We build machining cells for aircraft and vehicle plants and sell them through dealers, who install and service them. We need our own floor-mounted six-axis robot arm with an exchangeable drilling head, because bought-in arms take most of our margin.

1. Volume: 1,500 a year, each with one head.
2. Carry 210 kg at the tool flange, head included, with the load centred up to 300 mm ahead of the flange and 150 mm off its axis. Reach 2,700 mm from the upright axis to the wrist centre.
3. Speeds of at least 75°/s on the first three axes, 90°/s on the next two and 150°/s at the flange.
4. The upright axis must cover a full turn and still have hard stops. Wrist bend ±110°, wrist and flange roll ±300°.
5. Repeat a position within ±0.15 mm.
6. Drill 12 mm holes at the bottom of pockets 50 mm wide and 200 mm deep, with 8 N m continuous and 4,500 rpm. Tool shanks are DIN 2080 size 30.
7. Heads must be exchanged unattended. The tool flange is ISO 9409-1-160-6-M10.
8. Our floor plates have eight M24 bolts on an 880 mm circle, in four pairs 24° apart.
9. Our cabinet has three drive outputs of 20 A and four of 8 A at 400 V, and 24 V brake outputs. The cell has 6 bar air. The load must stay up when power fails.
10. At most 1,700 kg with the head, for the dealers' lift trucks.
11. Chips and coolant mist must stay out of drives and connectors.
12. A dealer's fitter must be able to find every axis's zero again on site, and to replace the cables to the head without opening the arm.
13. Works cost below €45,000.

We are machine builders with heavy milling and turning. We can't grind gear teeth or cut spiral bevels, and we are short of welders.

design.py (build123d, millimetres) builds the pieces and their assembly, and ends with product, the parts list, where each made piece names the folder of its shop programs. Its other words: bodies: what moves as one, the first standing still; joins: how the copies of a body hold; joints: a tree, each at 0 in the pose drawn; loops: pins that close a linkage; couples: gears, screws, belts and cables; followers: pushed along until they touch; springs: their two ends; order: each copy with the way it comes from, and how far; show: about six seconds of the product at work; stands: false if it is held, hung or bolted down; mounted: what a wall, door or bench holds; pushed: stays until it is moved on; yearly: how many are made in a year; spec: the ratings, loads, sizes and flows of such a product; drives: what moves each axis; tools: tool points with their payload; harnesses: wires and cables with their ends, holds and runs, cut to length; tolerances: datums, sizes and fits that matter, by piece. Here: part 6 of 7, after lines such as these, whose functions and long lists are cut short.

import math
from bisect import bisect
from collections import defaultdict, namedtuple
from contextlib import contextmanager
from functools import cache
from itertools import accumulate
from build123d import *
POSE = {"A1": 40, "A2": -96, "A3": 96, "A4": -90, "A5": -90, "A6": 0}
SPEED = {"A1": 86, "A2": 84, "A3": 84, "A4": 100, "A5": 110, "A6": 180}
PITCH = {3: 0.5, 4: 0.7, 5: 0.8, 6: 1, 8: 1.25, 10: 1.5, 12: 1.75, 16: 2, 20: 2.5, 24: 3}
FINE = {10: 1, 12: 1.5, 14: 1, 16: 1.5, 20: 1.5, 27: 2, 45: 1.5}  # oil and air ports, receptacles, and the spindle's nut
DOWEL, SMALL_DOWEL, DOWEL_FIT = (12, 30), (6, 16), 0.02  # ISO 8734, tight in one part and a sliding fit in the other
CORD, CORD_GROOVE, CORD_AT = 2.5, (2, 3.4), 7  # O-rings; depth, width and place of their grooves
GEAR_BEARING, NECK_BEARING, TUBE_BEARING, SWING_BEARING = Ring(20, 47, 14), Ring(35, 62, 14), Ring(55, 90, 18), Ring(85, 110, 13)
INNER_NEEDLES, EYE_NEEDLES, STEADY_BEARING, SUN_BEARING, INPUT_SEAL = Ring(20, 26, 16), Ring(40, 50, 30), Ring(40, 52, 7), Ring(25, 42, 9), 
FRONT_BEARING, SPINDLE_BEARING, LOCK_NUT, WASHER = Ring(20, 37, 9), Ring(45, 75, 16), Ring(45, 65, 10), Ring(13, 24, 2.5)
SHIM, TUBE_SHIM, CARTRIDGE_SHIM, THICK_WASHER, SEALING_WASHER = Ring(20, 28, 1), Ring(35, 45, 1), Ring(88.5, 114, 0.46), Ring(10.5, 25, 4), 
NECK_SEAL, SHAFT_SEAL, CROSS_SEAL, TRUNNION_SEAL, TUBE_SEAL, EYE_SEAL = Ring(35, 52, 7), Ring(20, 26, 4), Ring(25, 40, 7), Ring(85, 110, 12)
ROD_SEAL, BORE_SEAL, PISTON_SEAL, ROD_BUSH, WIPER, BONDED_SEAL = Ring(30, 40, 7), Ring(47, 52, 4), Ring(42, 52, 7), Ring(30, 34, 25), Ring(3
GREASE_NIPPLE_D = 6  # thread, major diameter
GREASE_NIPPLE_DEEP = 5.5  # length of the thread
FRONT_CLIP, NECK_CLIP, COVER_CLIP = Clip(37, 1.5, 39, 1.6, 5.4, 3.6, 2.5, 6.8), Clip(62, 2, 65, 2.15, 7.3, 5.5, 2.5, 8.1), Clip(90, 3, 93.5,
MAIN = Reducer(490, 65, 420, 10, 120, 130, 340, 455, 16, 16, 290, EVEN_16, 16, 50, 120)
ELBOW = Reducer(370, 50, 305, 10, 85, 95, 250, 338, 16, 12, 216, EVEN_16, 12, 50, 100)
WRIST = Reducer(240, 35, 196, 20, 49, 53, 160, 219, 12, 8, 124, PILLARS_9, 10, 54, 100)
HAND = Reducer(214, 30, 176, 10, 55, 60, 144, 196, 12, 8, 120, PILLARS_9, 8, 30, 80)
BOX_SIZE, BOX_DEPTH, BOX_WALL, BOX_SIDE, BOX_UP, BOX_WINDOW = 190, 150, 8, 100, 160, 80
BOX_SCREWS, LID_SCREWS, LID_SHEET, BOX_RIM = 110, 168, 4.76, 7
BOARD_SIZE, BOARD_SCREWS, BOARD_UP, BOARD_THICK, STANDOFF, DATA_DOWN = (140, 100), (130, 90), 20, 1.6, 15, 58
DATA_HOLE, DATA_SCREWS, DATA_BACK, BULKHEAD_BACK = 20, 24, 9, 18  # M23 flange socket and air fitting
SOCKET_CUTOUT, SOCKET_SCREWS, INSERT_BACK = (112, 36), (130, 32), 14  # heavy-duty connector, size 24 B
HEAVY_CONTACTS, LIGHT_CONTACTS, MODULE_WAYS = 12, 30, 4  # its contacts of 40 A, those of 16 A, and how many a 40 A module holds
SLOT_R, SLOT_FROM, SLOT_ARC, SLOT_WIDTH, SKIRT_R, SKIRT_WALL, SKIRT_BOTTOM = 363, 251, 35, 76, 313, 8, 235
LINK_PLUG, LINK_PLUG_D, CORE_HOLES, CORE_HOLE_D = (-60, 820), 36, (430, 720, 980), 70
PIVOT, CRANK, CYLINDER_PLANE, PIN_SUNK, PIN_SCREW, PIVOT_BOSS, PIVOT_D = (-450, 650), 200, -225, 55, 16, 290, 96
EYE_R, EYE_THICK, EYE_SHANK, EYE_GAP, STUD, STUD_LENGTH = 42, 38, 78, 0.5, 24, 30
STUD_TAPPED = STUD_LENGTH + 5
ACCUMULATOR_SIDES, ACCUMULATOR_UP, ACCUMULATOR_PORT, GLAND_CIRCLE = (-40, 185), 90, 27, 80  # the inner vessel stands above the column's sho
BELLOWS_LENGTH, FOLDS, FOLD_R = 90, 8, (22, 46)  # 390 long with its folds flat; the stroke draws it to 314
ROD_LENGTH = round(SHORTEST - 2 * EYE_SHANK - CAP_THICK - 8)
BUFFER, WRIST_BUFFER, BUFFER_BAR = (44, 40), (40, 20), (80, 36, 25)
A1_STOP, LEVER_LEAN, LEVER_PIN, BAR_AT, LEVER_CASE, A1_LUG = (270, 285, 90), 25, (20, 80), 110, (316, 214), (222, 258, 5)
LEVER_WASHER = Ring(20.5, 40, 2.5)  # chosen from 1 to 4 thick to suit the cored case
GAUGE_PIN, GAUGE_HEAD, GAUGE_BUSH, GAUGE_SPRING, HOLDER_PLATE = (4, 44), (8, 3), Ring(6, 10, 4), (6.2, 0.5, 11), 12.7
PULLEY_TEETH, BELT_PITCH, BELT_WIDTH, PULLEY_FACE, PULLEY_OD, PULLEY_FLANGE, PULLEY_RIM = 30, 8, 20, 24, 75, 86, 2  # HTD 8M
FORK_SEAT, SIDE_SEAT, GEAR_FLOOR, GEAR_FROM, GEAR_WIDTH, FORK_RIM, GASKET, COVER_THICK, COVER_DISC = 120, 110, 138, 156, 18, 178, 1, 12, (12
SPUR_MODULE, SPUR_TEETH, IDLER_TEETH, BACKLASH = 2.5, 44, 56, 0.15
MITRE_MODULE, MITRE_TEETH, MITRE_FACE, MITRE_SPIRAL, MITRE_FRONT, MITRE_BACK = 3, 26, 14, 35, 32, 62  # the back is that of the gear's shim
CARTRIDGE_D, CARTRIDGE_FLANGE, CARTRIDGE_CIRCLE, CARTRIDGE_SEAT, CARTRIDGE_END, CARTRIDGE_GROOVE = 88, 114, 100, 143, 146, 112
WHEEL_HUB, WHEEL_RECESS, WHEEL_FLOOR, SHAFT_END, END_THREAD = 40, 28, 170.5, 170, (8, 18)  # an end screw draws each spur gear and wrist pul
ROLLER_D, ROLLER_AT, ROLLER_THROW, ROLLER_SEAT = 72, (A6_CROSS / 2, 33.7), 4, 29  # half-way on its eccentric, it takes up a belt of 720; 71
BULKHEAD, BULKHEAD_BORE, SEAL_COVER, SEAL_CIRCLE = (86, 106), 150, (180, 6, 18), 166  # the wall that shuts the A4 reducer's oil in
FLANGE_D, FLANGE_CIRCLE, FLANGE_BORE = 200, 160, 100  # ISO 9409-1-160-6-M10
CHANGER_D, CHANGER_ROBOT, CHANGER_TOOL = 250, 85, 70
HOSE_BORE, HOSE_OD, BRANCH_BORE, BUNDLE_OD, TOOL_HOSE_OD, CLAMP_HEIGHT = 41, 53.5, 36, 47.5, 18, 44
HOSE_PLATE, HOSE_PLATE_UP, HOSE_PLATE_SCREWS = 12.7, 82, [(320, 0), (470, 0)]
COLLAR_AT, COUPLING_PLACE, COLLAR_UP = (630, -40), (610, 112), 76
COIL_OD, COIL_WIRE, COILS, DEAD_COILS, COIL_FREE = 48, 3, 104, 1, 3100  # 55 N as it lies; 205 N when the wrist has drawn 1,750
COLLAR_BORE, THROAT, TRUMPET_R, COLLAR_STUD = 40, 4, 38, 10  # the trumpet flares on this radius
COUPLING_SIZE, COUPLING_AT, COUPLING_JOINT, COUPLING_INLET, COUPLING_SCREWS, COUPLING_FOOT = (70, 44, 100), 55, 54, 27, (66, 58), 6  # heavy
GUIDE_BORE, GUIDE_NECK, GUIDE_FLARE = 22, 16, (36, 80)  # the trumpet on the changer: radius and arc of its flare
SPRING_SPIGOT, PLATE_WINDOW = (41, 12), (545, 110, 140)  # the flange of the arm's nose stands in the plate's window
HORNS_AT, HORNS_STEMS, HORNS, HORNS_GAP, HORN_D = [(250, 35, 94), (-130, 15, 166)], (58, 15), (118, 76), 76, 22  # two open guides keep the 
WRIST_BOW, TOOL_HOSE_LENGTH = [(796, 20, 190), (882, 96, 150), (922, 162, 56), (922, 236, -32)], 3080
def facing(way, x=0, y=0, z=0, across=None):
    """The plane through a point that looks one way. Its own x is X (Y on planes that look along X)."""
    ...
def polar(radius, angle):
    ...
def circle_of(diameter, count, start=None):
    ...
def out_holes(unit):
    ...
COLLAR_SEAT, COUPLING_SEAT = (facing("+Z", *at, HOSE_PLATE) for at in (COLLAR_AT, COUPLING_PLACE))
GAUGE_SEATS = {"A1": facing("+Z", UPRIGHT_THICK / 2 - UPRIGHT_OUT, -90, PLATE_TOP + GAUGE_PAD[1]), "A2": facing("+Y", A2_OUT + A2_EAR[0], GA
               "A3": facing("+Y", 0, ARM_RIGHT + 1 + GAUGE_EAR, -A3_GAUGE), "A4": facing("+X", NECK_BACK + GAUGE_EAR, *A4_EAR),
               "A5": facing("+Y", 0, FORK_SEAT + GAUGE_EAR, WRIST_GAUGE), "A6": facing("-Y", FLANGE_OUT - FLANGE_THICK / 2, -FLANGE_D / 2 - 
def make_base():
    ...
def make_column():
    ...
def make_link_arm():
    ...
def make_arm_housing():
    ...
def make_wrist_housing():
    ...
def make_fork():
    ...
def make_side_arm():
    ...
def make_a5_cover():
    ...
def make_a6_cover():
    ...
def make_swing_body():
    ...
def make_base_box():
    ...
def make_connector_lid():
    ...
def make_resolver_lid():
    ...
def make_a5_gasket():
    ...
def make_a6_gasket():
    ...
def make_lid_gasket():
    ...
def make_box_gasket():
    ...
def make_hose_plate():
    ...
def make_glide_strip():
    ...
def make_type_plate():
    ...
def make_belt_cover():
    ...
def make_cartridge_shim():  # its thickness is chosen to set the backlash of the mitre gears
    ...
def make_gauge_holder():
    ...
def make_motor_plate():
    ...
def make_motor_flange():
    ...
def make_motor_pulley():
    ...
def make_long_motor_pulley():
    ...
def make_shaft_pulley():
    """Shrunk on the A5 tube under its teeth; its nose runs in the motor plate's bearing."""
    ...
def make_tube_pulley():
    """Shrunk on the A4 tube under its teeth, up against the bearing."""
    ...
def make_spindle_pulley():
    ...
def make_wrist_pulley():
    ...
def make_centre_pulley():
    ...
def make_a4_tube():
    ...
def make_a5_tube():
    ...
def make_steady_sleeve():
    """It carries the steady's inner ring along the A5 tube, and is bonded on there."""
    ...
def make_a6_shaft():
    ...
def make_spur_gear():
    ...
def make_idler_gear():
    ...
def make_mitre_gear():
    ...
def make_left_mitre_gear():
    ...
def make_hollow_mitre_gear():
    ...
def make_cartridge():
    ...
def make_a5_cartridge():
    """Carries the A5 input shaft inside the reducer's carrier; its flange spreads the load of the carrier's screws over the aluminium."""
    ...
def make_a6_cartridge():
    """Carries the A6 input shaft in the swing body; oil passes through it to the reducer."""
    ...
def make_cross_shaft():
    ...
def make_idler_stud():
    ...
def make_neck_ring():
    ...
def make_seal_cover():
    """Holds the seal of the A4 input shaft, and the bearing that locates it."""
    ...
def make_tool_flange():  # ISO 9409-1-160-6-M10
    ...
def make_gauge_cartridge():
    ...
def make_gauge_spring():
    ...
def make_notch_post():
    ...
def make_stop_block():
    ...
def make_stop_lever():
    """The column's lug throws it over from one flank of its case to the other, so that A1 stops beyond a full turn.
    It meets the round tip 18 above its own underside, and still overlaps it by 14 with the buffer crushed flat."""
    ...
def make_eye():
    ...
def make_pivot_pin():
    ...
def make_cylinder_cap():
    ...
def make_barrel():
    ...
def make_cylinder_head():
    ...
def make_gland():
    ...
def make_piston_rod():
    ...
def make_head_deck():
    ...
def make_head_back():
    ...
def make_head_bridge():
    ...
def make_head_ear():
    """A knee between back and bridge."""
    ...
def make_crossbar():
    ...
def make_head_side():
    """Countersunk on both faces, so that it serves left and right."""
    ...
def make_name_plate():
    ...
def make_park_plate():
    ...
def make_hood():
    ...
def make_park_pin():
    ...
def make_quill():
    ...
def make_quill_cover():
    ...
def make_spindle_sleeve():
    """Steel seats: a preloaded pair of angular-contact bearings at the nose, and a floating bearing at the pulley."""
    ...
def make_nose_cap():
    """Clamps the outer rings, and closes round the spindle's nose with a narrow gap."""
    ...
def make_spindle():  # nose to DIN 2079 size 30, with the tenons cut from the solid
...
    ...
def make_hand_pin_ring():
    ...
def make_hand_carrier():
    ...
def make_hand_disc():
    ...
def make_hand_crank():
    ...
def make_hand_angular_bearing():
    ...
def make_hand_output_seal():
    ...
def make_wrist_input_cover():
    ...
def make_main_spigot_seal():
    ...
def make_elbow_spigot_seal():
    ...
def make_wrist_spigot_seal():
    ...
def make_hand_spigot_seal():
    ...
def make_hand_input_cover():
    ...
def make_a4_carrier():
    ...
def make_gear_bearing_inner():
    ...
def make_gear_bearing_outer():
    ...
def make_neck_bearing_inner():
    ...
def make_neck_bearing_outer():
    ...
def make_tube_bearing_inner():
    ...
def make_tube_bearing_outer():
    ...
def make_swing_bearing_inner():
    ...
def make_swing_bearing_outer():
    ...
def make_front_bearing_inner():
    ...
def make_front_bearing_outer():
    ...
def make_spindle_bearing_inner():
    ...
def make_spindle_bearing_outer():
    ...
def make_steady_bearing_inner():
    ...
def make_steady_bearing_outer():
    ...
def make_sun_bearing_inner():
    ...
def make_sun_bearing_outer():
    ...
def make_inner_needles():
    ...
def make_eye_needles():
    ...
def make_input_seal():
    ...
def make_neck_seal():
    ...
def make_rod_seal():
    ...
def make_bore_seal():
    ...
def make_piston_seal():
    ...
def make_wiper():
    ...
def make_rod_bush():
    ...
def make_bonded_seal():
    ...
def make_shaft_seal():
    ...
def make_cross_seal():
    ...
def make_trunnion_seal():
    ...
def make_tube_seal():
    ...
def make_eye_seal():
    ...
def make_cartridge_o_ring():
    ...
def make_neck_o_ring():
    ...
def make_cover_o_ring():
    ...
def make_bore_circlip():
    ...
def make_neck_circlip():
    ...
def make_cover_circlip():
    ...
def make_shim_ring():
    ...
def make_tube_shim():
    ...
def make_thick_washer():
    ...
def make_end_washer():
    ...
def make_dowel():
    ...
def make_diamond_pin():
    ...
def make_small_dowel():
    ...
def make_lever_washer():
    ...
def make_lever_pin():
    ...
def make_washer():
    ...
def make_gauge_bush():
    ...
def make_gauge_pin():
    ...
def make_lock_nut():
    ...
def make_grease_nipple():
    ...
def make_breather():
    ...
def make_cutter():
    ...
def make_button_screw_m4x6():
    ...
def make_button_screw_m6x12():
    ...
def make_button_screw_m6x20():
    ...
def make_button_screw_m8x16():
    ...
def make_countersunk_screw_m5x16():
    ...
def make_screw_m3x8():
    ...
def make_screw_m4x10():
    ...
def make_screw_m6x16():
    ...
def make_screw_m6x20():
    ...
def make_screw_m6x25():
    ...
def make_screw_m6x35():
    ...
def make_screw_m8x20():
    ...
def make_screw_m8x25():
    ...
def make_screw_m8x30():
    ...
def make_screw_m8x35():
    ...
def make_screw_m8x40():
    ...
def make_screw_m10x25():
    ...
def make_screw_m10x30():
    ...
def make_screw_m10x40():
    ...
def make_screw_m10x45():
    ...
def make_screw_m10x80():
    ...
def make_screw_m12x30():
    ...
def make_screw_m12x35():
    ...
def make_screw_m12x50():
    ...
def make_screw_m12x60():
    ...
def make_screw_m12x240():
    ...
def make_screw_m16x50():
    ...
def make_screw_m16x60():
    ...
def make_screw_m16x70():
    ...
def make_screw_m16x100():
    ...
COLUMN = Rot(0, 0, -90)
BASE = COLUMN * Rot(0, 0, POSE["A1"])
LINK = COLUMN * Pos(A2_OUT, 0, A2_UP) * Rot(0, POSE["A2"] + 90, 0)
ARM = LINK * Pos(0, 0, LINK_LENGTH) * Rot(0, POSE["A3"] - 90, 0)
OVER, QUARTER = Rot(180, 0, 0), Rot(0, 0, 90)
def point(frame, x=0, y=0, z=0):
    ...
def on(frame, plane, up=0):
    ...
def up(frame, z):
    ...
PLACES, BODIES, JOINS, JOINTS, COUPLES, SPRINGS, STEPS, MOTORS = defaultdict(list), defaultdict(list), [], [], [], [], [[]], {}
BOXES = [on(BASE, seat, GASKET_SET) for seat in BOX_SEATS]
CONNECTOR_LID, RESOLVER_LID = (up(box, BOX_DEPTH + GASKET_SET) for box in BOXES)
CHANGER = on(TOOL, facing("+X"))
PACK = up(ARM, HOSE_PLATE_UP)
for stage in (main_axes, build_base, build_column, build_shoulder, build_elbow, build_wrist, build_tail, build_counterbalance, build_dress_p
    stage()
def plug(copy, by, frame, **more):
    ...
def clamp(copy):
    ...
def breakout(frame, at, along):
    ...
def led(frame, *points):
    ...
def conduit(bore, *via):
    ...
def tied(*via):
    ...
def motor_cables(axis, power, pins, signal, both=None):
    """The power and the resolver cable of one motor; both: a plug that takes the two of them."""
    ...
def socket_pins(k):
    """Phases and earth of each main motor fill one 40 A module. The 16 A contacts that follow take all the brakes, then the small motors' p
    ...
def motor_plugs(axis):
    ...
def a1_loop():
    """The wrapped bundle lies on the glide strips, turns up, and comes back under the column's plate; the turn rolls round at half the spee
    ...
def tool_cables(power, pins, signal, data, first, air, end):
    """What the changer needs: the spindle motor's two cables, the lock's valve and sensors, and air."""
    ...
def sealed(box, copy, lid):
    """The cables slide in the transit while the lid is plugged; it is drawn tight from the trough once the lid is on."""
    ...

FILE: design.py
def robot_harness():
    ends = {"motors": plug("Motor socket-1", "heavy-duty", up(CONNECTOR_LID, LID_SHEET - INSERT_BACK) * OVER, drawn="Socket insert-1", amps=40, mm2=6, fitted_in_place=True),  # the rating of its 40 A modules
            "air": plug("Air bulkhead-1", "fitting", CONNECTOR_LID * Pos(0, -DATA_DOWN, LID_SHEET - BULKHEAD_BACK) * OVER),
            "data": plug("Data socket-1", "M23 12", RESOLVER_LID * Pos(0, -DATA_DOWN, LID_SHEET - DATA_BACK) * OVER, drawn="Data insert-1", fitted_in_place=True),
            "link": {"board": "Resolver board-1", "ref": "J9"},
            **{f"{axis}_input": {"board": "Resolver board-1", "ref": f"J{k + 1}", "keyed": "labels"} for k, axis in enumerate(CHANNELS)},
            "tool": plug("Hose coupling-1", "heavy-duty", on(on(PACK, COUPLING_SEAT), facing("-X", z=COUPLING_INLET)), drawn="Hose coupling-1", amps=16, fitted_in_place=True)}
    for axis in POSE:
        ends.update(motor_plugs(axis))
    holds = {**{name: clamp(f"Cable clamp-{k + 1}") for k, name in enumerate(("floor", "under", "over", "tail"))},
             **{name: clamp(f"Hose clamp-{k + 1}") for k, name in enumerate(("rear", "side", "front", "low", "high", "top"))},
             "motor_box": sealed(BOXES[0], "Power transit-1", "@connector lid"), "data_box": sealed(BOXES[1], "Data transit-1", "@resolver lid"),
             "foot": breakout(BASE, (-260, -216, 82), (0.62, -0.77, -0.15)),
             "tee": breakout(COLUMN, (-300, -218, 398), (-0.72, 0.68, 0.15)), "inside": breakout(COLUMN, (-300, 50, 485), (0.35, 0.87, 0.35)),
             "A1": breakout(COLUMN, (-225, 122, 535), (1, 0, 0.1)), "A2": breakout(COLUMN, (95, 220, 622), (1, 0, 0.05)),
             "fan": breakout(ARM, (375, 10, HOSE_PLATE_UP + HOSE_PLATE + CLAMP_HEIGHT), (0, 1, 0)), "A3": breakout(ARM, (130, 230, 148), (-1, 0.25, 0.25)),
             "A4": breakout(ARM, (-251, 199, 119), (-1, -0.15, -0.15)), "A6": breakout(ARM, (-328, 160, 30), (-0.15, -0.3, -1)), "A5": breakout(ARM, (-328, 152, -130), (-0.05, -0.1, -1))}
    tails = {"A1": (102, 140), "A2": (135, 165), "A3": (345, 355), "A4": (222, 218), "A5": (178, 152), "A6": (182, 160)}
    runs = [["motors", 140, "motor_box"], ["air", 160, "motor_box"], ["data", 165, "data_box"], {"via": ["data", 120, "link"], "cover": "twisted"},
            *([f"{axis}_input", 130 if k in (0, 3, 4) else 120, "data_box"] for k, axis in enumerate(CHANNELS)),
            tied("motor_box", 417, *led(BASE, (-345, 75, 156), (-315, -20, 130), (-305, -120, 105)), "foot"), tied("data_box", 237, *led(BASE, (-345, -125, 148)), "foot"),
            tied("foot", 122, "floor"), {"via": ["floor", 2120, *a1_loop(), "under"], "cover": "spiral"},
            tied("under", 500, *led(COLUMN, (*polar(SLOT_R, 268), 328)), "over", 103, "tee", 300, *led(COLUMN, (-332, -100, 425), (-315, 0, 458)), "inside"),
            tied("inside", 118, "A1"), tied("inside", 520, *led(COLUMN, (-190, 185, 560), (-30, 245, 610)), "A2"),
            conduit(HOSE_BORE, "tee", 408, *led(COLUMN, (-430, -80, 490)), "rear", 612, *led(COLUMN, (-462, 210, 545), (-355, 325, 480)), "side", 865,
                    *led(COLUMN, *((*polar(448, a), 380) for a in (77, 50, 22))), "front", 950, *led(COLUMN, (410, -200, 420), (350, -405, 530), (370, -460, 715)), "low", 556, "high",
                    1340, *led(LINK, (-20, -385, 1100)), *led(ARM, (20, -420, 80), (200, -390, 200), (350, -220, 160)), "top", 60, "fan"),
            conduit(BRANCH_BORE, "fan", 374, *led(ARM, (300, 160, 130)), "A3", 344, "tail", 52, "A4"), tied("A4", 140, "A6", 161, "A5"),
            *([axis, length, f"{axis}_{kind}"] for axis in POSE for kind, length in zip(("power", "signal"), tails[axis])),
            {"via": ["fan", 275, "tool"], "cover": "sleeve"}]
    link = (("+24V", "red", 0.3), ("485A", "white", 0.05), ("GND", "black", 0.3), ("485B", "green", 0.05))
    return {"name": "Robot", "after": "@head", "ends": ends, "holds": holds, "runs": runs,
            "wires": [[net, f"data.{k + 1}", f"link.{k + 1}", f"AWG22 {colour}", amps] for k, (net, colour, amps) in enumerate(link)],
            "cables": [*(cable for k, axis in enumerate(POSE) for cable in motor_cables(axis, "motors", socket_pins(k), f"{axis}_input")),
                       *tool_cables("motors", socket_pins(len(POSE)), "spindle_input", "data", 5, "air", "tool")]}


def tool_harness():
    """A wearing part, plugged at both ends. A4, A5 and A6 draw it out of the loop through the sliding collar, and the spring takes it back."""
    ends = {"arm": plug("Hose coupling-1", "heavy-duty", on(on(PACK, COUPLING_SEAT), facing("-X", z=COLLAR_UP), SPRING_SPIGOT[1]), drawn="Hose coupling-1", amps=16, fitted_in_place=True),
            "changer": plug("Changer robot half-1", "heavy-duty", on(CHANGER, CHANGER_INLET), amps=16, fitted_in_place=True)}  # its hood goes on after threading through spring and collar
    line = loop_line()
    loop = led(ARM, *(tuple(line @ (k / 32)) for k in range(1, 33)), tuple(line @ 1 + Vector(60, 0, 0)), *WRIST_BOW)
    return {"name": "Tool hose", "after": "Small clamp-1", "ends": ends, "holds": {"flange": clamp("Small clamp-1")},
            "runs": [{"via": ["arm", TOOL_HOSE_LENGTH, *loop, "flange", 24, "changer"], "cover": "sleeve"}],
            "cables": tool_cables("arm", range(1, 7), "arm", "arm", 16, "arm", "changer")}


def head_harness(kind, length, colour, cable):
    k = ("power", "signal").index(kind)
    ends = {f"outlet_{kind}": plug(f"Module socket-{len(SPARE_PORTS[-1]) + 1 + k}", ("M23 6", "M23 12")[k], on(CHANGER, CHANGER_OUTLETS[k], MODULE_SOCKET[1]), keyed="coded insert and label"), **motor_plugs("spindle")}
    pair = [f"outlet_{kind}", f"spindle_{kind}"]
    return {"name": f"Spindle {kind}", "ends": {end: ends[end] for end in pair}, "holds": {}, "runs": [{"via": [pair[0], length, pair[1]], "cover": f"{colour} sleeve"}], "cables": [cable]}


CHANNELS = [*POSE, "spindle"]
HARNESSES = [robot_harness(), tool_harness(), *map(head_harness, ("power", "signal"), (290, 200), ("orange", "green"), motor_cables("spindle", "outlet_power", range(1, 7), "outlet_signal"))]


# ================================================================ list of pieces
ORANGE, BLACK, GREY = "#e8701e paint", "#1c1c1e paint", "#b9bcba paint"
# The foundry delivers the housings of arm and wrist in temper T6, which their threads and press fits need
IRON, CAST_ALU, ALU, SHEET_ALU = "ductile iron", "aluminium A356", "aluminium 6061-T6", "aluminium 5052-H32"
C45, TOUGH, GEAR_STEEL, WELDABLE = "steel C45", "alloy steel 42CrMo4", "case-hardening steel 16MnCr5", "structural steel S355"
MADE = [(IRON, BLACK, "Base"), (IRON, ORANGE, "Column, Link arm"),
        (CAST_ALU, ORANGE, "Arm housing, Wrist housing, Fork, Side arm, Swing body, A5 cover, A6 cover"), (CAST_ALU, BLACK, "Base box"),
        ("steel DC01", BLACK, "Cable guard, Connector lid, Resolver lid"), ("acetal (POM)", "black plastic", "Glide strip"), ("rubber NBR", "black rubber", "A5 gasket, A6 gasket, Lid gasket, Box gasket"),
        ("FR4", "green plastic", "Resolver board"), (ALU, ORANGE, "Motor plate, Hose plate, Belt cover, Gauge holder"), (ALU, GREY, "Head deck, Head back, Head bridge, Head ear, Head side, Crossbar, Quill, Quill cover"),
        (SHEET_ALU, GREY, "Hood, Name plate"), (SHEET_ALU, "aluminium", "Type plate"), (C45, GREY, "Spindle sleeve, Nose cap"),
        (C45, "steel", "Motor flange"), (C45, "blackened steel", "Motor pulley, Long motor pulley, Shaft pulley, Tube pulley, Wrist pulley, Centre pulley, Spindle pulley"),
        (C45, "steel", "Cartridge, A5 cartridge, A6 cartridge, Neck ring, Seal cover, Idler stud, A5 tube, Steady sleeve, A6 shaft"), ("steel DC01", "steel", "Cartridge shim"),
        (C45, "blackened steel", "Stop block, Eye"), (IRON, "blackened steel", "Gland"), ("spring steel", "steel", "Gauge spring"), (C45, "zinc steel", "Gauge cartridge, Notch post, Park pin, Park plate"),
        (TOUGH, "steel", "A4 tube, Cross shaft, Spindle, Tool holder"), (TOUGH, "blackened steel", "Tool flange, Stop lever"), (TOUGH, "chrome", "Piston rod"),
        (GEAR_STEEL, "steel", "Pivot pin"), (WELDABLE, BLACK, "Barrel, Cylinder cap, Cylinder head")]
PIECES = {name: {"folder": name.lower().replace(" ", "_"), "material": material, "finish": finish} for material, finish, names in MADE for name in names.split(", ")}


def thread(size, start, end, male=True, at=(0, 0), fine=False):
    return {"male": male, "d": size, "pitch": (FINE if fine else PITCH)[size], "from": [*at, start], "to": [*at, end]}


def buy(piece, name, grams, material="steel", finish="steel", **more):
    PIECES[piece] = {"bought": name, "material": material, "finish": finish, "grams": grams, **more}

def list_pieces():
    for kind, name, kilos in (("Main", "AC servo motor 400 V 13 kW, 33 N m at 20 A, to 3750 rpm, with resolver and 24 V brake that holds at least 60 N m", (7.5, 11.5, 6.5, 3.2, 0.3)),
                              ("Wrist", "AC servo motor 400 V 5 kW, 9.5 N m at 8 A, to 5000 rpm, with resolver and 24 V brake that holds at least 8 N m", (3, 3.6, 2.1, 1.1, 0.2))):
        for part, kg, material, finish in zip(("motor", "stator", "rotor", "brake", "resolver"), kilos, ("aluminium", *["steel"] * 4), (BLACK, "copper", "steel", "blackened steel", "brass")):
            buy(f"{kind} {part}", name, round(kg * 1000), material, finish)
    PIECES["Spindle motor"], PIECES["Socket rotor"] = dict(PIECES["Wrist motor"]), dict(PIECES["Wrist rotor"])
    for kind, u, rating, kilos, inputs in (("Main", MAIN, 7000, (42, 29, 8, 1.9, 3.5, 0.5, 0.017), {"A1 input gear": 2600, "A2 input gear": 650}),
                                           ("Elbow", ELBOW, 4900, (22, 13, 3.7, 0.8, 1.4, 0.2, 0.012), {"A3 input gear": 4100}),
                                           ("Wrist", WRIST, 1400, (7.5, 4.3, 1, 0.2, 0.4, 0.05, 0.008), {"A4 input shaft": 880, "A5 input shaft": 590, "A4 carrier": 4200, "Wrist input cover": 260}),
                                           ("Hand", HAND, 800, (5.8, 4.3, 1, 0.25, 0.3, 0.04, 0.007), {"A6 input shaft": 385, "Hand input cover": 220})):
        name = f"cycloidal reducer, size {u.od}, {rating} N m, with main bearings and seals"
        for part, kg in zip(("pin ring", "carrier", "disc", "crank", "angular bearing", "output seal", "spigot seal"), kilos):
            buy(f"{kind} {part}", name, round(kg * 1000))
        for piece, grams in inputs.items():
            buy(piece, name, grams)
        PIECES[f"{kind} pin ring"]["finish"] = BLACK if u.od > 300 else ORANGE
        for seal in ("output", "spigot"):
            PIECES[f"{kind} {seal} seal"].update(material="rubber FKM", finish="black rubber")
        PIECES[f"{kind} carrier"]["threads"] = [thread(u.out_screw, u.face, u.face - 2 * u.out_screw - 2, False, at) for at in out_holes(u)]
    for kind, number, b, grams in (("Gear", "6204-2RS", GEAR_BEARING, 105), ("Neck", "6007-2RS", NECK_BEARING, 150), ("Tube", "6011-2RS", TUBE_BEARING, 390), ("Swing", "6817-2RS", SWING_BEARING, 270),
                                   ("Front", "6904", FRONT_BEARING, 36), ("Sun", "6905", SUN_BEARING, 42), ("Steady", "6808-2RZ, non-contact seals, to 13000 rpm", STEADY_BEARING, 33),
                                   ("Spindle", "7009-2RZ P4, angular contact, matched back to back with a light preload", SPINDLE_BEARING, 240)):
        for ring, share in (("inner", 1), ("outer", 2)):
            buy(f"{kind} bearing {ring}", f"ball bearing {number}, {b.bore} x {b.od} x {b.width}", grams * share // 3)
    for kind, number, b, grams in (("Inner", "HK2016-2RS", INNER_NEEDLES, 16), ("Eye", "NK40/30", EYE_NEEDLES, 125)):
        buy(f"{kind} needles", f"needle bearing {number}, {b.bore} x {b.od} x {b.width}", grams)
    for piece, b, grams in (("Input seal", INPUT_SEAL, 36), ("Neck seal", NECK_SEAL, 18), ("Shaft seal", SHAFT_SEAL, 2), ("Cross seal", CROSS_SEAL, 11), ("Trunnion seal", TRUNNION_SEAL, 75),
                            ("Tube seal", TUBE_SEAL, 65), ("Eye seal", EYE_SEAL, 6)):
        buy(piece, f"rotary shaft seal {b.bore} x {b.od} x {b.width}, FKM", grams, "rubber FKM", "black rubber")
    for piece, kind, b, grams in (("Rod seal", "rod seal for 400 bar", ROD_SEAL, 4), ("Piston seal", "piston seal with acetal back-up ring, for 400 bar", PISTON_SEAL, 6),
                                  ("Bore seal", "static gland seal for 400 bar", BORE_SEAL, 2), ("Wiper", "rod wiper", WIPER, 5)):
        buy(piece, f"hydraulic {kind}, {b.bore} x {b.od} x {b.width}, polyurethane", grams, "rubber", "black rubber")
    for piece, seat in (("Cartridge O-ring", CARTRIDGE_D), ("Neck O-ring", WRIST.pilot), ("Cover O-ring", BULKHEAD_BORE)):
        buy(piece, f"O-ring {seat - 2 * CORD_GROOVE[0]} x {CORD}, FKM", seat // 32, "rubber FKM", "black rubber")
    buy("Bonded seal", "bonded seal 27.7 x 36 x 2, steel with NBR lip", 5)
    buy("Rod bush", "wrapped bush 30 x 34 x 25, steel with PTFE lining", 37)
    buy("Breather", "sintered bronze breather filter M10 x 1", 10, "brass", "brass", threads=[thread(10, 0, -8, fine=True)])
    buy("Grease nipple", "grease nipple M6, DIN 71412 A, straight", 3.1, "zinc steel", "zinc steel", threads=[thread(GREASE_NIPPLE_D, -GREASE_NIPPLE_DEEP, 0)])
    for piece, c, grams in (("Bore circlip", FRONT_CLIP, 3.7), ("Neck circlip", NECK_CLIP, 12), ("Cover circlip", COVER_CLIP, 36)):
        buy(piece, f"bore circlip DIN 472 {c.bore} x {c.thick}, groove {c.groove} x {c.slot}", grams, "spring steel", "blackened spring steel")
    for piece, b, grams in (("Shim ring", SHIM, 2.4), ("Tube shim", TUBE_SHIM, 4.9)):  # behind a mitre gear, a pack of about this thickness
        buy(piece, f"shim ring {b.bore} x {b.od} x {b.width}, steel, DIN 988", grams)
    buy("Lever washer", "thrust washer {} x {} x {}, bronze".format(*LEVER_WASHER), 20, "phosphor bronze", "bronze")
    buy("Thick washer", "heavy washer DIN 7349, 10.5 x 25 x 4, hardened to 300 HV", 12.7, finish="blackened steel")
    for piece, teeth, hole, grams in (("Spur gear", SPUR_TEETH, "20 with keyway", 1350), ("Idler gear", IDLER_TEETH, "47", 1900)):
        buy(piece, f"spur gear, module {SPUR_MODULE}, {teeth} teeth, {GEAR_WIDTH} wide, case-hardened, flanks ground to ISO 1328 grade 5, bore {hole}", grams)
    for piece, hand, hole, grams in (("Mitre gear", "right", SHIM.bore, 500), ("Left mitre gear", "left", SHIM.bore, 500), ("Hollow mitre gear", "left", TUBE_SHIM.bore, 470)):
        buy(piece, f"spiral mitre gear, module {MITRE_MODULE}, {MITRE_TEETH} teeth, {MITRE_SPIRAL} degrees {hand} hand, case-hardened, ground and lapped in pairs, bore {hole} with keyway", grams)
    PIECES["A5 input shaft"]["threads"] = [thread(END_THREAD[0], SHAFT_END, SHAFT_END - END_THREAD[1], False)]
    buy("End washer", "large or penny washer ISO7093 M8, 24 x 2, zinc steel", 6.23, "mild steel", "zinc steel")
    for piece, (diameter, length), grams in (("Dowel", DOWEL, 26), ("Small dowel", SMALL_DOWEL, 3.5), ("Lever pin", LEVER_PIN, 197)):
        buy(piece, f"hardened dowel pin {diameter} m6 x {length}, steel, ISO 8734", grams)
    buy("Diamond pin", f"hardened diamond locating pin {DOWEL[0]} x {DOWEL[1]}, steel, with a press-fit shank and a relieved head", 22)
    buy("Lock nut", "slotted lock nut KM9, M45 x 1.5", 120, threads=[thread(LOCK_NUT.bore, 0, LOCK_NUT.width, False, fine=True)])
    buy("Gauge pin", "hardened headed pin ISO 6751, 4 x 44, with a cone point", 5)
    buy("Gauge bush", "sintered bronze bush 6 x 10 x 4", 1.4, "sintered bronze", "bronze")
    buy("Key", "round-ended key 5 x 5 x 20", 4)
    for piece, run in BELT_WAYS.items():
        length = belt_teeth(run) * BELT_PITCH
        buy(piece, f"timing belt HTD 8M, {BELT_WIDTH} wide, endless, {length} long", length // 9, "rubber", "black rubber", flexible=True)
    for piece, grams in (("Roller hub", 260), ("Belt roller", 380)):
        buy(piece, f"belt tensioner: smooth roller {ROLLER_D} x {PULLEY_FACE} on a sealed ball bearing, eccentric hub of {ROLLER_THROW} throw for an M10 screw", grams)
    buy("Accumulator", "bladder accumulator 0.95 litre, 330 bar, with adapter M27 x 2", 5000, finish=BLACK, threads=[thread(ACCUMULATOR_PORT, 0, -14, fine=True)])  # 0.6 litre of gas each at 170 bar, link upright
    buy("Pressure gauge", "pressure gauge 63, back entry, 400 bar, M16 x 1.5 with sealing ring", 225, threads=[thread(16, 0, -12, fine=True)])
    buy("Bursting plug", "bursting disc plug M16 x 1.5, bursts at 320 bar, side vents, with sealing ring", 62, finish="zinc steel", threads=[thread(16, 0, -12, fine=True)])
    buy("Fill coupling", "self-closing test coupling M16 x 1.5, 630 bar, with cap and sealing ring", 90, finish="zinc steel", threads=[thread(16, 0, -12, fine=True)])
    buy("Guide band", "piston guide strip 9.5 x 1.5, PTFE with bronze, cut from the roll", 6, "PTFE", "brown plastic", flexible=True)
    buy("Oil plug", "taper screw plug DIN906 M10x1, steel, hexagon socket 5", 3.9, finish="blackened steel", threads=[thread(10, 0, -8, fine=True)])
    buy("Earth stud", "earthing stud M8 with nuts and washers", 28, "brass", "brass", threads=[thread(8, 0, -10)])
    for piece, holes, grams in (("Power transit", "3 x 15, 4 x 10 and 1 x 6", 120), ("Data transit", "7 x 7 and 1 x 5.4", 140)):
        buy(piece, f"split multi-cable transit for a bore of {BOX_WINDOW}, IP66, with its tightening screws, sealing holes {holes}", grams, "rubber NBR", "black rubber")
    buy("Bellows", f"rod bellows 30/56, {FOLDS} folds, {BELLOWS_LENGTH} shut and 330 open", 130, "rubber NBR", "black rubber")
    for piece, sizes, screw, grams in (("Buffer", BUFFER, 10, 100), ("Wrist buffer", WRIST_BUFFER, 8, 50), ("Buffer bar", BUFFER_BAR, 8, 100)):
        buy(piece, f"solid polyurethane stop buffer {' x '.join(map(str, sizes))}, 90 Shore A, with M{screw} stud", grams, "rubber", "black rubber", threads=[thread(screw, 0, -screw - 2)])
    buy("Hose guide", f"hose trumpet, bore {GUIDE_BORE}, with M12 stud", 80, "PA6", "black plastic", threads=[thread(12, 0, -14)])
    buy("Sliding collar", f"sliding conduit holder, bore {COLLAR_BORE}, with trumpet, spring seat and M12 stud", 120, "PA6", "black plastic", threads=[thread(12, 0, -12, at=(COLLAR_STUD, 0))])
    for piece, stem, grams in zip(("Loop guide", "Tail guide"), HORNS_STEMS, (215, 205)):
        buy(piece, f"open dress-pack guide, {2 * HORNS[0] - HORN_D} between its horns, on a stem of {stem} with M12 stud", grams, "PA6", "black plastic", threads=[thread(12, 0, -14)])
    buy("Hose coupling", "heavy-duty connector 6 B, IP65, modular: surface housing and latched hood with M25 glands and a spring seat, 20 contacts of 16 A and an air contact", 480, "aluminium", BLACK)
    buy("Loop spring", f"dress-pack compression spring, outside {COIL_OD}, wire {COIL_WIRE}, {COILS} active coils, free length {COIL_FREE}, 0.087 N/mm, closed ends", 830, "spring steel", "blackened spring steel", flexible=True)
    for piece, hose, grams in (("Hose clamp", HOSE_OD, 130), ("Cable clamp", BUNDLE_OD, 120), ("Small clamp", TOOL_HOSE_OD, 50)):
        buy(piece, f"hinged conduit clamp {hose} with M12 stud", grams, "PA6", "black plastic", threads=[thread(12, 0, -14)])
    for piece, size in (("Core plug", CORE_HOLE_D), ("Link plug", LINK_PLUG_D - 4), ("End cap", MAIN.shaft), ("Front cap", FRONT_BEARING.od), ("Flange cap", HAND.shaft)):
        buy(piece, f"sealing cap for a bore of {size}", size // 4, "rubber NBR", "black rubber")
    for piece, grams, material in (("Motor socket", 140, "aluminium"), ("Socket insert", 210, "PC")):
        buy(piece, f"heavy-duty bulkhead connector 24 B with flange gasket, IP65, modular, 500 V: crimp contacts 1 to {HEAVY_CONTACTS} of 40 A for 1.5 to 6 mm2, in modules of {MODULE_WAYS}; "
                   f"{HEAVY_CONTACTS + 1} to {HEAVY_CONTACTS + LIGHT_CONTACTS} of 16 A for 0.5 to 4 mm2", grams, material, GREY)
    buy("Data socket", "M23 flange socket with gasket, IP67, 12 contacts", 38, "brass", "nickel")
    buy("Data insert", "M23 flange socket with gasket, IP67, 12 contacts", 7, "PA6", "black plastic")
    buy("Air bulkhead", "push-in bulkhead fitting M14 x 1 for 6 mm air hose, with sealing ring", 36, "brass", "nickel", threads=[thread(14, 0, -BULKHEAD_BACK, fine=True)])
    buy("Bulkhead nut", "lock nut M14 x 1", 4, "brass", "nickel", threads=[thread(14, 0, 5, False, fine=True)])
    buy("Standoff", "brass spacer M3 x 15, tapped through", 2.5, "brass", "brass", threads=[thread(3, 0, STANDOFF, False)])
    changer = "automatic tool changer, 300 kg, 6 bar ball lock, with air and electric modules"
    buy("Changer robot half", changer, 11500, "aluminium", BLACK,
        threads=[{**thread(12, 0, 0, False), "from": point(seat.location), "to": point(seat.location, z=-15)} for seat in (CHANGER_GUIDE, CHANGER_CLAMP)])
    buy("Changer tool half", changer, 8000, "aluminium", BLACK, threads=[thread(10, CHANGER_TOOL, CHANGER_TOOL - 20, False, at) for at in circle_of(FLANGE_CIRCLE, 4)])
    for half, side in (("robot", -1), ("tool", 1)):
        PIECES[f"Changer {half} half"]["threads"] += [{**thread(6, 0, 0, False), "from": point(mouth), "to": point(mouth, z=-LEDGE_THREAD)} for mouth in ledge_holes(side)]
    for kind, grams in zip(MODULES, (560, 330, 520)):
        seats = [socket_seat(kind, face).location for face in MODULE_PORTS[kind]]
        buy(f"{kind} module", changer, grams, "aluminium", BLACK,
            threads=[{**thread(SOCKET_THREAD[0], 0, 0, False, fine=True), "from": point(seat), "to": point(seat, z=-SOCKET_THREAD[1] - 1)} for seat in seats])
    buy("Module socket", changer, 35, "brass", "nickel", threads=[thread(SOCKET_THREAD[0], 0, -SOCKET_THREAD[1], fine=True)])
    buy("Air couplings", changer, 16, "PA6", "#d02a22 plastic")
    buy("Fluid coupling", changer, 70, "brass", "nickel")
    buy("Foot cloth", "black cotton molton, 300 g/m2, flame-retardant, 2.6 m cut from a roll 3 m wide", 2340, "fabric", "black fabric")
    buy("Cutter", "carbide-tipped straight-flute drill 12", 50)
    PIECES.update({"Washer": {"bought": "ISO7089 M12"}, "Sealing washer": {"bought": "NYLON M3"}, "Pin screw": {"bought": f"ISO4026 M10x{PIN_SCREW}"}})
    for piece in PLACES:
        if "crew M" in piece:
            kind, *_, size = piece.split()
            PIECES[piece] = {"bought": {"Screw": "ISO4762 ", "Button": "ISO7380 ", "Countersunk": "ISO10642 "}[kind] + size}
    # threads between made pieces
    for piece, planned in (("Gauge cartridge", thread(10, 0, -11)), ("Eye", thread(STUD, EYE_SHANK, EYE_SHANK - STUD_TAPPED, False)), ("Cylinder cap", thread(STUD, 0, -STUD_LENGTH)),
                           ("Piston rod", thread(STUD, ROD_LENGTH, ROD_LENGTH + STUD_LENGTH)), ("Gauge holder", thread(10, HOLDER_PLATE, 0, False))):
        PIECES[piece]["threads"] = [planned]
    for seat, piece in zip(GAUGE_SEATS.values(), ("Column", "Column", "Arm housing", "Fork", "Fork")):
        PIECES[piece].setdefault("threads", []).append({**thread(10, 0, 0, False), "from": point(seat.location), "to": point(seat.location, z=-HOLDER_PLATE)})


list_pieces()
# Rated and peak torque at the joint: the motor's, times the ratio and 0.85 (0.7 to 0.78 in the wrist), up to the reducer's limit.
# At full stretch and payload the counterbalance (231 bar, 32.8 kN on 194 mm) takes 6,360 N m off A2.
TORQUE = {"A1": (6700, 17500), "A2": (7000, 17500), "A3": (4900, 12000), "A4": (1400, 3500), "A5": (1350, 3400), "A6": (800, 2000)}
TURNS_WITH = {"A5": {"with": "A4"}, "A6": {"with": "A4"}}  # the A6 motor turns with A5 too
DRIVES = [{"joint": axis, "by": MOTORS[axis][:2], "rated": rated, "peak": peak, "speed": SPEED[axis], "brake": True, **TURNS_WITH.get(axis, {})} for axis, (rated, peak) in TORQUE.items()]
DRIVES.append({"joint": "spindle", "by": MOTORS["spindle"][:2], "rated": 9, "peak": 28, "speed": 30000, "brake": True})

if __name__ == "__main__":
    assembly = Compound(children=[
        *[place * make_base() for place in PLACES["Base"]],  # Base
        *[place * make_cable_clamp() for place in PLACES["Cable clamp"]],  # Cable clamp
        *[place * make_glide_strip() for place in PLACES["Glide strip"]],  # Glide strip
        *[place * make_countersunk_screw_m5x16() for place in PLACES["Countersunk screw M5x16"]],  # Countersunk screw M5x16
        *[place * make_oil_plug() for place in PLACES["Oil plug"]],  # Oil plug
        *[place * make_earth_stud() for place in PLACES["Earth stud"]],  # Earth stud
        *[place * make_notch_post() for place in PLACES["Notch post"]],  # Notch post
        *[place * make_stop_lever() for place in PLACES["Stop lever"]],  # Stop lever
        *[place * make_buffer_bar() for place in PLACES["Buffer bar"]],  # Buffer bar
        *[place * make_lever_washer() for place in PLACES["Lever washer"]],  # Lever washer
        *[place * make_lever_pin() for place in PLACES["Lever pin"]],  # Lever pin
        *[place * make_box_gasket() for place in PLACES["Box gasket"]],  # Box gasket
        *[place * make_base_box() for place in PLACES["Base box"]],  # Base box
        *[place * make_screw_m8x20() for place in PLACES["Screw M8x20"]],  # Screw M8x20
        *[place * make_power_transit() for place in PLACES["Power transit"]],  # Power transit
        *[place * make_data_transit() for place in PLACES["Data transit"]],  # Data transit
        *[place * make_main_pin_ring() for place in PLACES["Main pin ring"]],  # Main pin ring
        *[place * make_main_angular_bearing() for place in PLACES["Main angular bearing"]],  # Main angular bearing
        *[place * make_main_output_seal() for place in PLACES["Main output seal"]],  # Main output seal
        *[place * make_main_spigot_seal() for place in PLACES["Main spigot seal"]],  # Main spigot seal
        *[place * make_main_carrier() for place in PLACES["Main carrier"]],  # Main carrier
        *[place * make_main_disc() for place in PLACES["Main disc"]],  # Main disc
        *[place * make_main_crank() for place in PLACES["Main crank"]],  # Main crank
        *[place * make_a1_input_gear() for place in PLACES["A1 input gear"]],  # A1 input gear
        *[place * make_screw_m16x70() for place in PLACES["Screw M16x70"]],  # Screw M16x70
        *[place * make_column() for place in PLACES["Column"]],  # Column
        *[place * make_hose_clamp() for place in PLACES["Hose clamp"]],  # Hose clamp
        *[place * make_core_plug() for place in PLACES["Core plug"]],  # Core plug
        *[place * make_type_plate() for place in PLACES["Type plate"]],  # Type plate
        *[place * make_link_plug() for place in PLACES["Link plug"]],  # Link plug
        *[place * make_motor_flange() for place in PLACES["Motor flange"]],  # Motor flange
        *[place * make_input_seal() for place in PLACES["Input seal"]],  # Input seal
        *[place * make_screw_m16x100() for place in PLACES["Screw M16x100"]],  # Screw M16x100
        *[place * make_main_motor() for place in PLACES["Main motor"]],  # Main motor
        *[place * make_main_rotor() for place in PLACES["Main rotor"]],  # Main rotor
        *[place * make_main_stator() for place in PLACES["Main stator"]],  # Main stator
        *[place * make_main_brake() for place in PLACES["Main brake"]],  # Main brake
        *[place * make_main_resolver() for place in PLACES["Main resolver"]],  # Main resolver
        *[place * make_screw_m12x35() for place in PLACES["Screw M12x35"]],  # Screw M12x35
        *[place * make_a2_input_gear() for place in PLACES["A2 input gear"]],  # A2 input gear
        *[place * make_dowel() for place in PLACES["Dowel"]],  # Dowel
        *[place * make_diamond_pin() for place in PLACES["Diamond pin"]],  # Diamond pin
        *[place * make_stop_block() for place in PLACES["Stop block"]],  # Stop block
        *[place * make_buffer() for place in PLACES["Buffer"]],  # Buffer
        *[place * make_screw_m16x50() for place in PLACES["Screw M16x50"]],  # Screw M16x50
        *[place * make_link_arm() for place in PLACES["Link arm"]],  # Link arm
        *[place * make_screw_m16x60() for place in PLACES["Screw M16x60"]],  # Screw M16x60
        *[place * make_end_cap() for place in PLACES["End cap"]],  # End cap
        *[place * make_screw_m12x30() for place in PLACES["Screw M12x30"]],  # Screw M12x30
        *[place * make_arm_housing() for place in PLACES["Arm housing"]],  # Arm housing
        *[place * make_elbow_pin_ring() for place in PLACES["Elbow pin ring"]],  # Elbow pin ring
        *[place * make_elbow_angular_bearing() for place in PLACES["Elbow angular bearing"]],  # Elbow angular bearing
        *[place * make_elbow_output_seal() for place in PLACES["Elbow output seal"]],  # Elbow output seal
        *[place * make_elbow_spigot_seal() for place in PLACES["Elbow spigot seal"]],  # Elbow spigot seal
        *[place * make_elbow_carrier() for place in PLACES["Elbow carrier"]],  # Elbow carrier
        *[place * make_elbow_disc() for place in PLACES["Elbow disc"]],  # Elbow disc
        *[place * make_elbow_crank() for place in PLACES["Elbow crank"]],  # Elbow crank
        *[place * make_a3_input_gear() for place in PLACES["A3 input gear"]],  # A3 input gear
        *[place * make_screw_m12x60() for place in PLACES["Screw M12x60"]],  # Screw M12x60
        *[place * make_screw_m12x50() for place in PLACES["Screw M12x50"]],  # Screw M12x50
        *[place * make_hose_plate() for place in PLACES["Hose plate"]],  # Hose plate
        *[place * make_screw_m10x30() for place in PLACES["Screw M10x30"]],  # Screw M10x30
        *[place * make_fork() for place in PLACES["Fork"]],  # Fork
        *[place * make_front_bearing_inner() for place in PLACES["Front bearing inner"]],  # Front bearing inner
        *[place * make_front_bearing_outer() for place in PLACES["Front bearing outer"]],  # Front bearing outer
        *[place * make_bore_circlip() for place in PLACES["Bore circlip"]],  # Bore circlip
        *[place * make_a5_tube() for place in PLACES["A5 tube"]],  # A5 tube
        *[place * make_inner_needles() for place in PLACES["Inner needles"]],  # Inner needles
        *[place * make_shaft_seal() for place in PLACES["Shaft seal"]],  # Shaft seal
        *[place * make_neck_ring() for place in PLACES["Neck ring"]],  # Neck ring
        *[place * make_neck_o_ring() for place in PLACES["Neck O-ring"]],  # Neck O-ring
        *[place * make_neck_seal() for place in PLACES["Neck seal"]],  # Neck seal
        *[place * make_neck_bearing_inner() for place in PLACES["Neck bearing inner"]],  # Neck bearing inner
        *[place * make_neck_bearing_outer() for place in PLACES["Neck bearing outer"]],  # Neck bearing outer
        *[place * make_neck_circlip() for place in PLACES["Neck circlip"]],  # Neck circlip
        *[place * make_tube_shim() for place in PLACES["Tube shim"]],  # Tube shim
        *[place * make_key() for place in PLACES["Key"]],  # Key
        *[place * make_hollow_mitre_gear() for place in PLACES["Hollow mitre gear"]],  # Hollow mitre gear
        *[place * make_a6_shaft() for place in PLACES["A6 shaft"]],  # A6 shaft
        *[place * make_left_mitre_gear() for place in PLACES["Left mitre gear"]],  # Left mitre gear
        *[place * make_shim_ring() for place in PLACES["Shim ring"]],  # Shim ring
        *[place * make_end_washer() for place in PLACES["End washer"]],  # End washer
        *[place * make_button_screw_m8x16() for place in PLACES["Button screw M8x16"]],  # Button screw M8x16
        *[place * make_front_cap() for place in PLACES["Front cap"]],  # Front cap
        *[place * make_cartridge_shim() for place in PLACES["Cartridge shim"]],  # Cartridge shim
        *[place * make_cartridge() for place in PLACES["Cartridge"]],  # Cartridge
        *[place * make_cross_shaft() for place in PLACES["Cross shaft"]],  # Cross shaft
        *[place * make_gear_bearing_inner() for place in PLACES["Gear bearing inner"]],  # Gear bearing inner
        *[place * make_gear_bearing_outer() for place in PLACES["Gear bearing outer"]],  # Gear bearing outer
        *[place * make_mitre_gear() for place in PLACES["Mitre gear"]],  # Mitre gear
        *[place * make_screw_m6x16() for place in PLACES["Screw M6x16"]],  # Screw M6x16
        *[place * make_swing_body() for place in PLACES["Swing body"]],  # Swing body
        *[place * make_a6_input_shaft() for place in PLACES["A6 input shaft"]],  # A6 input shaft
        *[place * make_sun_bearing_inner() for place in PLACES["Sun bearing inner"]],  # Sun bearing inner
        *[place * make_sun_bearing_outer() for place in PLACES["Sun bearing outer"]],  # Sun bearing outer
        *[place * make_a6_cartridge() for place in PLACES["A6 cartridge"]],  # A6 cartridge
        *[place * make_hand_pin_ring() for place in PLACES["Hand pin ring"]],  # Hand pin ring
        *[place * make_hand_angular_bearing() for place in PLACES["Hand angular bearing"]],  # Hand angular bearing
        *[place * make_hand_output_seal() for place in PLACES["Hand output seal"]],  # Hand output seal
        *[place * make_hand_spigot_seal() for place in PLACES["Hand spigot seal"]],  # Hand spigot seal
        *[place * make_hand_carrier() for place in PLACES["Hand carrier"]],  # Hand carrier
        *[place * make_hand_disc() for place in PLACES["Hand disc"]],  # Hand disc
        *[place * make_hand_crank() for place in PLACES["Hand crank"]],  # Hand crank
        *[place * make_hand_input_cover() for place in PLACES["Hand input cover"]],  # Hand input cover
        *[place * make_screw_m8x35() for place in PLACES["Screw M8x35"]],  # Screw M8x35
        *[place * make_flange_cap() for place in PLACES["Flange cap"]],  # Flange cap
        *[place * make_tool_flange() for place in PLACES["Tool flange"]],  # Tool flange
        *[place * make_wrist_pin_ring() for place in PLACES["Wrist pin ring"]],  # Wrist pin ring
        *[place * make_wrist_angular_bearing() for place in PLACES["Wrist angular bearing"]],  # Wrist angular bearing
        *[place * make_wrist_output_seal() for place in PLACES["Wrist output seal"]],  # Wrist output seal
        *[place * make_wrist_spigot_seal() for place in PLACES["Wrist spigot seal"]],  # Wrist spigot seal
        *[place * make_wrist_carrier() for place in PLACES["Wrist carrier"]],  # Wrist carrier
        *[place * make_wrist_disc() for place in PLACES["Wrist disc"]],  # Wrist disc
        *[place * make_wrist_crank() for place in PLACES["Wrist crank"]],  # Wrist crank

        *[place * make_wrist_input_cover() for place in PLACES["Wrist input cover"]],  # Wrist input cover
        *[place * make_screw_m8x40() for place in PLACES["Screw M8x40"]],  # Screw M8x40
        *[place * make_swing_bearing_inner() for place in PLACES["Swing bearing inner"]],  # Swing bearing inner
        *[place * make_swing_bearing_outer() for place in PLACES["Swing bearing outer"]],  # Swing bearing outer
        *[place * make_trunnion_seal() for place in PLACES["Trunnion seal"]],  # Trunnion seal
        *[place * make_wrist_buffer() for place in PLACES["Wrist buffer"]],  # Wrist buffer
        *[place * make_a5_input_shaft() for place in PLACES["A5 input shaft"]],  # A5 input shaft
        *[place * make_a5_cartridge() for place in PLACES["A5 cartridge"]],  # A5 cartridge
        *[place * make_screw_m10x40() for place in PLACES["Screw M10x40"]],  # Screw M10x40
        *[place * make_spur_gear() for place in PLACES["Spur gear"]],  # Spur gear
        *[place * make_idler_stud() for place in PLACES["Idler stud"]],  # Idler stud
        *[place * make_idler_gear() for place in PLACES["Idler gear"]],  # Idler gear
        *[place * make_side_arm() for place in PLACES["Side arm"]],  # Side arm
        *[place * make_screw_m10x45() for place in PLACES["Screw M10x45"]],  # Screw M10x45
        *[place * make_cross_seal() for place in PLACES["Cross seal"]],  # Cross seal
        *[place * make_cartridge_o_ring() for place in PLACES["Cartridge O-ring"]],  # Cartridge O-ring
        *[place * make_wrist_pulley() for place in PLACES["Wrist pulley"]],  # Wrist pulley
        *[place * make_centre_pulley() for place in PLACES["Centre pulley"]],  # Centre pulley
        *[place * make_wrist_belt() for place in PLACES["Wrist belt"]],  # Wrist belt
        *[place * make_roller_hub() for place in PLACES["Roller hub"]],  # Roller hub
        *[place * make_belt_roller() for place in PLACES["Belt roller"]],  # Belt roller
        *[place * make_a5_gasket() for place in PLACES["A5 gasket"]],  # A5 gasket
        *[place * make_a5_cover() for place in PLACES["A5 cover"]],  # A5 cover
        *[place * make_a6_gasket() for place in PLACES["A6 gasket"]],  # A6 gasket
        *[place * make_a6_cover() for place in PLACES["A6 cover"]],  # A6 cover
        *[place * make_wrist_housing() for place in PLACES["Wrist housing"]],  # Wrist housing
        *[place * make_a4_carrier() for place in PLACES["A4 carrier"]],  # A4 carrier
        *[place * make_screw_m10x80() for place in PLACES["Screw M10x80"]],  # Screw M10x80
        *[place * make_a4_tube() for place in PLACES["A4 tube"]],  # A4 tube
        *[place * make_tube_bearing_inner() for place in PLACES["Tube bearing inner"]],  # Tube bearing inner
        *[place * make_tube_bearing_outer() for place in PLACES["Tube bearing outer"]],  # Tube bearing outer
        *[place * make_seal_cover() for place in PLACES["Seal cover"]],  # Seal cover
        *[place * make_cover_circlip() for place in PLACES["Cover circlip"]],  # Cover circlip
        *[place * make_tube_seal() for place in PLACES["Tube seal"]],  # Tube seal
        *[place * make_cover_o_ring() for place in PLACES["Cover O-ring"]],  # Cover O-ring
        *[place * make_a4_input_shaft() for place in PLACES["A4 input shaft"]],  # A4 input shaft
        *[place * make_steady_sleeve() for place in PLACES["Steady sleeve"]],  # Steady sleeve
        *[place * make_steady_bearing_inner() for place in PLACES["Steady bearing inner"]],  # Steady bearing inner
        *[place * make_steady_bearing_outer() for place in PLACES["Steady bearing outer"]],  # Steady bearing outer
        *[place * make_thick_washer() for place in PLACES["Thick washer"]],  # Thick washer
        *[place * make_tube_pulley() for place in PLACES["Tube pulley"]],  # Tube pulley
        *[place * make_shaft_pulley() for place in PLACES["Shaft pulley"]],  # Shaft pulley
        *[place * make_arm_belt() for place in PLACES["Arm belt"]],  # Arm belt
        *[place * make_small_dowel() for place in PLACES["Small dowel"]],  # Small dowel
        *[place * make_motor_plate() for place in PLACES["Motor plate"]],  # Motor plate
        *[place * make_wrist_motor() for place in PLACES["Wrist motor"]],  # Wrist motor
        *[place * make_socket_rotor() for place in PLACES["Socket rotor"]],  # Socket rotor
        *[place * make_wrist_stator() for place in PLACES["Wrist stator"]],  # Wrist stator
        *[place * make_wrist_brake() for place in PLACES["Wrist brake"]],  # Wrist brake
        *[place * make_wrist_resolver() for place in PLACES["Wrist resolver"]],  # Wrist resolver
        *[place * make_screw_m8x30() for place in PLACES["Screw M8x30"]],  # Screw M8x30
        *[place * make_wrist_rotor() for place in PLACES["Wrist rotor"]],  # Wrist rotor
        *[place * make_long_motor_pulley() for place in PLACES["Long motor pulley"]],  # Long motor pulley
        *[place * make_motor_pulley() for place in PLACES["Motor pulley"]],  # Motor pulley
        *[place * make_belt_cover() for place in PLACES["Belt cover"]],  # Belt cover
        *[place * make_button_screw_m6x12() for place in PLACES["Button screw M6x12"]],  # Button screw M6x12
        *[place * make_barrel() for place in PLACES["Barrel"]],  # Barrel
        *[place * make_cylinder_cap() for place in PLACES["Cylinder cap"]],  # Cylinder cap
        *[place * make_cylinder_head() for place in PLACES["Cylinder head"]],  # Cylinder head
        *[place * make_breather() for place in PLACES["Breather"]],  # Breather
        *[place * make_piston_rod() for place in PLACES["Piston rod"]],  # Piston rod
        *[place * make_piston_seal() for place in PLACES["Piston seal"]],  # Piston seal
        *[place * make_guide_band() for place in PLACES["Guide band"]],  # Guide band
        *[place * make_gland() for place in PLACES["Gland"]],  # Gland
        *[place * make_bore_seal() for place in PLACES["Bore seal"]],  # Bore seal
        *[place * make_rod_seal() for place in PLACES["Rod seal"]],  # Rod seal
        *[place * make_rod_bush() for place in PLACES["Rod bush"]],  # Rod bush
        *[place * make_wiper() for place in PLACES["Wiper"]],  # Wiper
        *[place * make_bellows() for place in PLACES["Bellows"]],  # Bellows
        *[place * make_bonded_seal() for place in PLACES["Bonded seal"]],  # Bonded seal
        *[place * make_accumulator() for place in PLACES["Accumulator"]],  # Accumulator
        *[place * make_bursting_plug() for place in PLACES["Bursting plug"]],  # Bursting plug
        *[place * make_fill_coupling() for place in PLACES["Fill coupling"]],  # Fill coupling
        *[place * make_pressure_gauge() for place in PLACES["Pressure gauge"]],  # Pressure gauge
        *[place * make_eye() for place in PLACES["Eye"]],  # Eye
        *[place * make_eye_needles() for place in PLACES["Eye needles"]],  # Eye needles
        *[place * make_eye_seal() for place in PLACES["Eye seal"]],  # Eye seal
        *[place * make_pivot_pin() for place in PLACES["Pivot pin"]],  # Pivot pin
        *[place * make_grease_nipple() for place in PLACES["Grease nipple"]],  # Grease nipple
        *[place * make_pin_screw() for place in PLACES["Pin screw"]],  # Pin screw
        *[place * make_hose_guide() for place in PLACES["Hose guide"]],  # Hose guide
        *[place * make_sliding_collar() for place in PLACES["Sliding collar"]],  # Sliding collar
        *[place * make_hose_coupling() for place in PLACES["Hose coupling"]],  # Hose coupling
        *[place * make_loop_guide() for place in PLACES["Loop guide"]],  # Loop guide
        *[place * make_tail_guide() for place in PLACES["Tail guide"]],  # Tail guide
        *[place * make_loop_spring() for place in PLACES["Loop spring"]],  # Loop spring
        *[place * make_gauge_holder() for place in PLACES["Gauge holder"]],  # Gauge holder
        *[place * make_screw_m6x25() for place in PLACES["Screw M6x25"]],  # Screw M6x25
        *[place * make_gauge_cartridge() for place in PLACES["Gauge cartridge"]],  # Gauge cartridge
        *[place * make_gauge_spring() for place in PLACES["Gauge spring"]],  # Gauge spring
        *[place * make_gauge_pin() for place in PLACES["Gauge pin"]],  # Gauge pin
        *[place * make_gauge_bush() for place in PLACES["Gauge bush"]],  # Gauge bush
        *[place * make_changer_robot_half() for place in PLACES["Changer robot half"]],  # Changer robot half
        *[place * make_power_module() for place in PLACES["Power module"]],  # Power module
        *[place * make_signal_module() for place in PLACES["Signal module"]],  # Signal module
        *[place * make_bus_module() for place in PLACES["Bus module"]],  # Bus module
        *[place * make_module_socket() for place in PLACES["Module socket"]],  # Module socket
        *[place * make_air_couplings() for place in PLACES["Air couplings"]],  # Air couplings
        *[place * make_small_clamp() for place in PLACES["Small clamp"]],  # Small clamp
        *[place * make_head_deck() for place in PLACES["Head deck"]],  # Head deck
        *[place * make_quill() for place in PLACES["Quill"]],  # Quill
        *[place * make_quill_cover() for place in PLACES["Quill cover"]],  # Quill cover
        *[place * make_spindle() for place in PLACES["Spindle"]],  # Spindle
        *[place * make_spindle_bearing_inner() for place in PLACES["Spindle bearing inner"]],  # Spindle bearing inner
        *[place * make_spindle_bearing_outer() for place in PLACES["Spindle bearing outer"]],  # Spindle bearing outer
        *[place * make_lock_nut() for place in PLACES["Lock nut"]],  # Lock nut
        *[place * make_spindle_sleeve() for place in PLACES["Spindle sleeve"]],  # Spindle sleeve
        *[place * make_nose_cap() for place in PLACES["Nose cap"]],  # Nose cap
        *[place * make_screw_m6x35() for place in PLACES["Screw M6x35"]],  # Screw M6x35
        *[place * make_spindle_pulley() for place in PLACES["Spindle pulley"]],  # Spindle pulley
        *[place * make_tool_holder() for place in PLACES["Tool holder"]],  # Tool holder
        *[place * make_cutter() for place in PLACES["Cutter"]],  # Cutter
        *[place * make_washer() for place in PLACES["Washer"]],  # Washer
        *[place * make_screw_m12x240() for place in PLACES["Screw M12x240"]],  # Screw M12x240
        *[place * make_head_back() for place in PLACES["Head back"]],  # Head back
        *[place * make_head_bridge() for place in PLACES["Head bridge"]],  # Head bridge
        *[place * make_head_ear() for place in PLACES["Head ear"]],  # Head ear
        *[place * make_screw_m6x20() for place in PLACES["Screw M6x20"]],  # Screw M6x20
        *[place * make_head_side() for place in PLACES["Head side"]],  # Head side
        *[place * make_crossbar() for place in PLACES["Crossbar"]],  # Crossbar
        *[place * make_button_screw_m6x20() for place in PLACES["Button screw M6x20"]],  # Button screw M6x20
        *[place * make_name_plate() for place in PLACES["Name plate"]],  # Name plate
        *[place * make_button_screw_m4x6() for place in PLACES["Button screw M4x6"]],  # Button screw M4x6
        *[place * make_park_plate() for place in PLACES["Park plate"]],  # Park plate
        *[place * make_park_pin() for place in PLACES["Park pin"]],  # Park pin
        *[place * make_screw_m10x25() for place in PLACES["Screw M10x25"]],  # Screw M10x25
        *[place * make_changer_tool_half() for place in PLACES["Changer tool half"]],  # Changer tool half
        *[place * make_fluid_coupling() for place in PLACES["Fluid coupling"]],  # Fluid coupling
        *[place * make_spindle_motor() for place in PLACES["Spindle motor"]],  # Spindle motor
        *[place * make_screw_m8x25() for place in PLACES["Screw M8x25"]],  # Screw M8x25
        *[place * make_head_belt() for place in PLACES["Head belt"]],  # Head belt
        *[place * make_hood() for place in PLACES["Hood"]],  # Hood
        *[place * make_lid_gasket() for place in PLACES["Lid gasket"]],  # Lid gasket
        *[place * make_connector_lid() for place in PLACES["Connector lid"]],  # Connector lid
        *[place * make_motor_socket() for place in PLACES["Motor socket"]],  # Motor socket
        *[place * make_socket_insert() for place in PLACES["Socket insert"]],  # Socket insert
        *[place * make_screw_m4x10() for place in PLACES["Screw M4x10"]],  # Screw M4x10
        *[place * make_air_bulkhead() for place in PLACES["Air bulkhead"]],  # Air bulkhead
        *[place * make_bulkhead_nut() for place in PLACES["Bulkhead nut"]],  # Bulkhead nut
        *[place * make_resolver_lid() for place in PLACES["Resolver lid"]],  # Resolver lid
        *[place * make_data_socket() for place in PLACES["Data socket"]],  # Data socket
        *[place * make_data_insert() for place in PLACES["Data insert"]],  # Data insert
        *[place * make_screw_m3x8() for place in PLACES["Screw M3x8"]],  # Screw M3x8
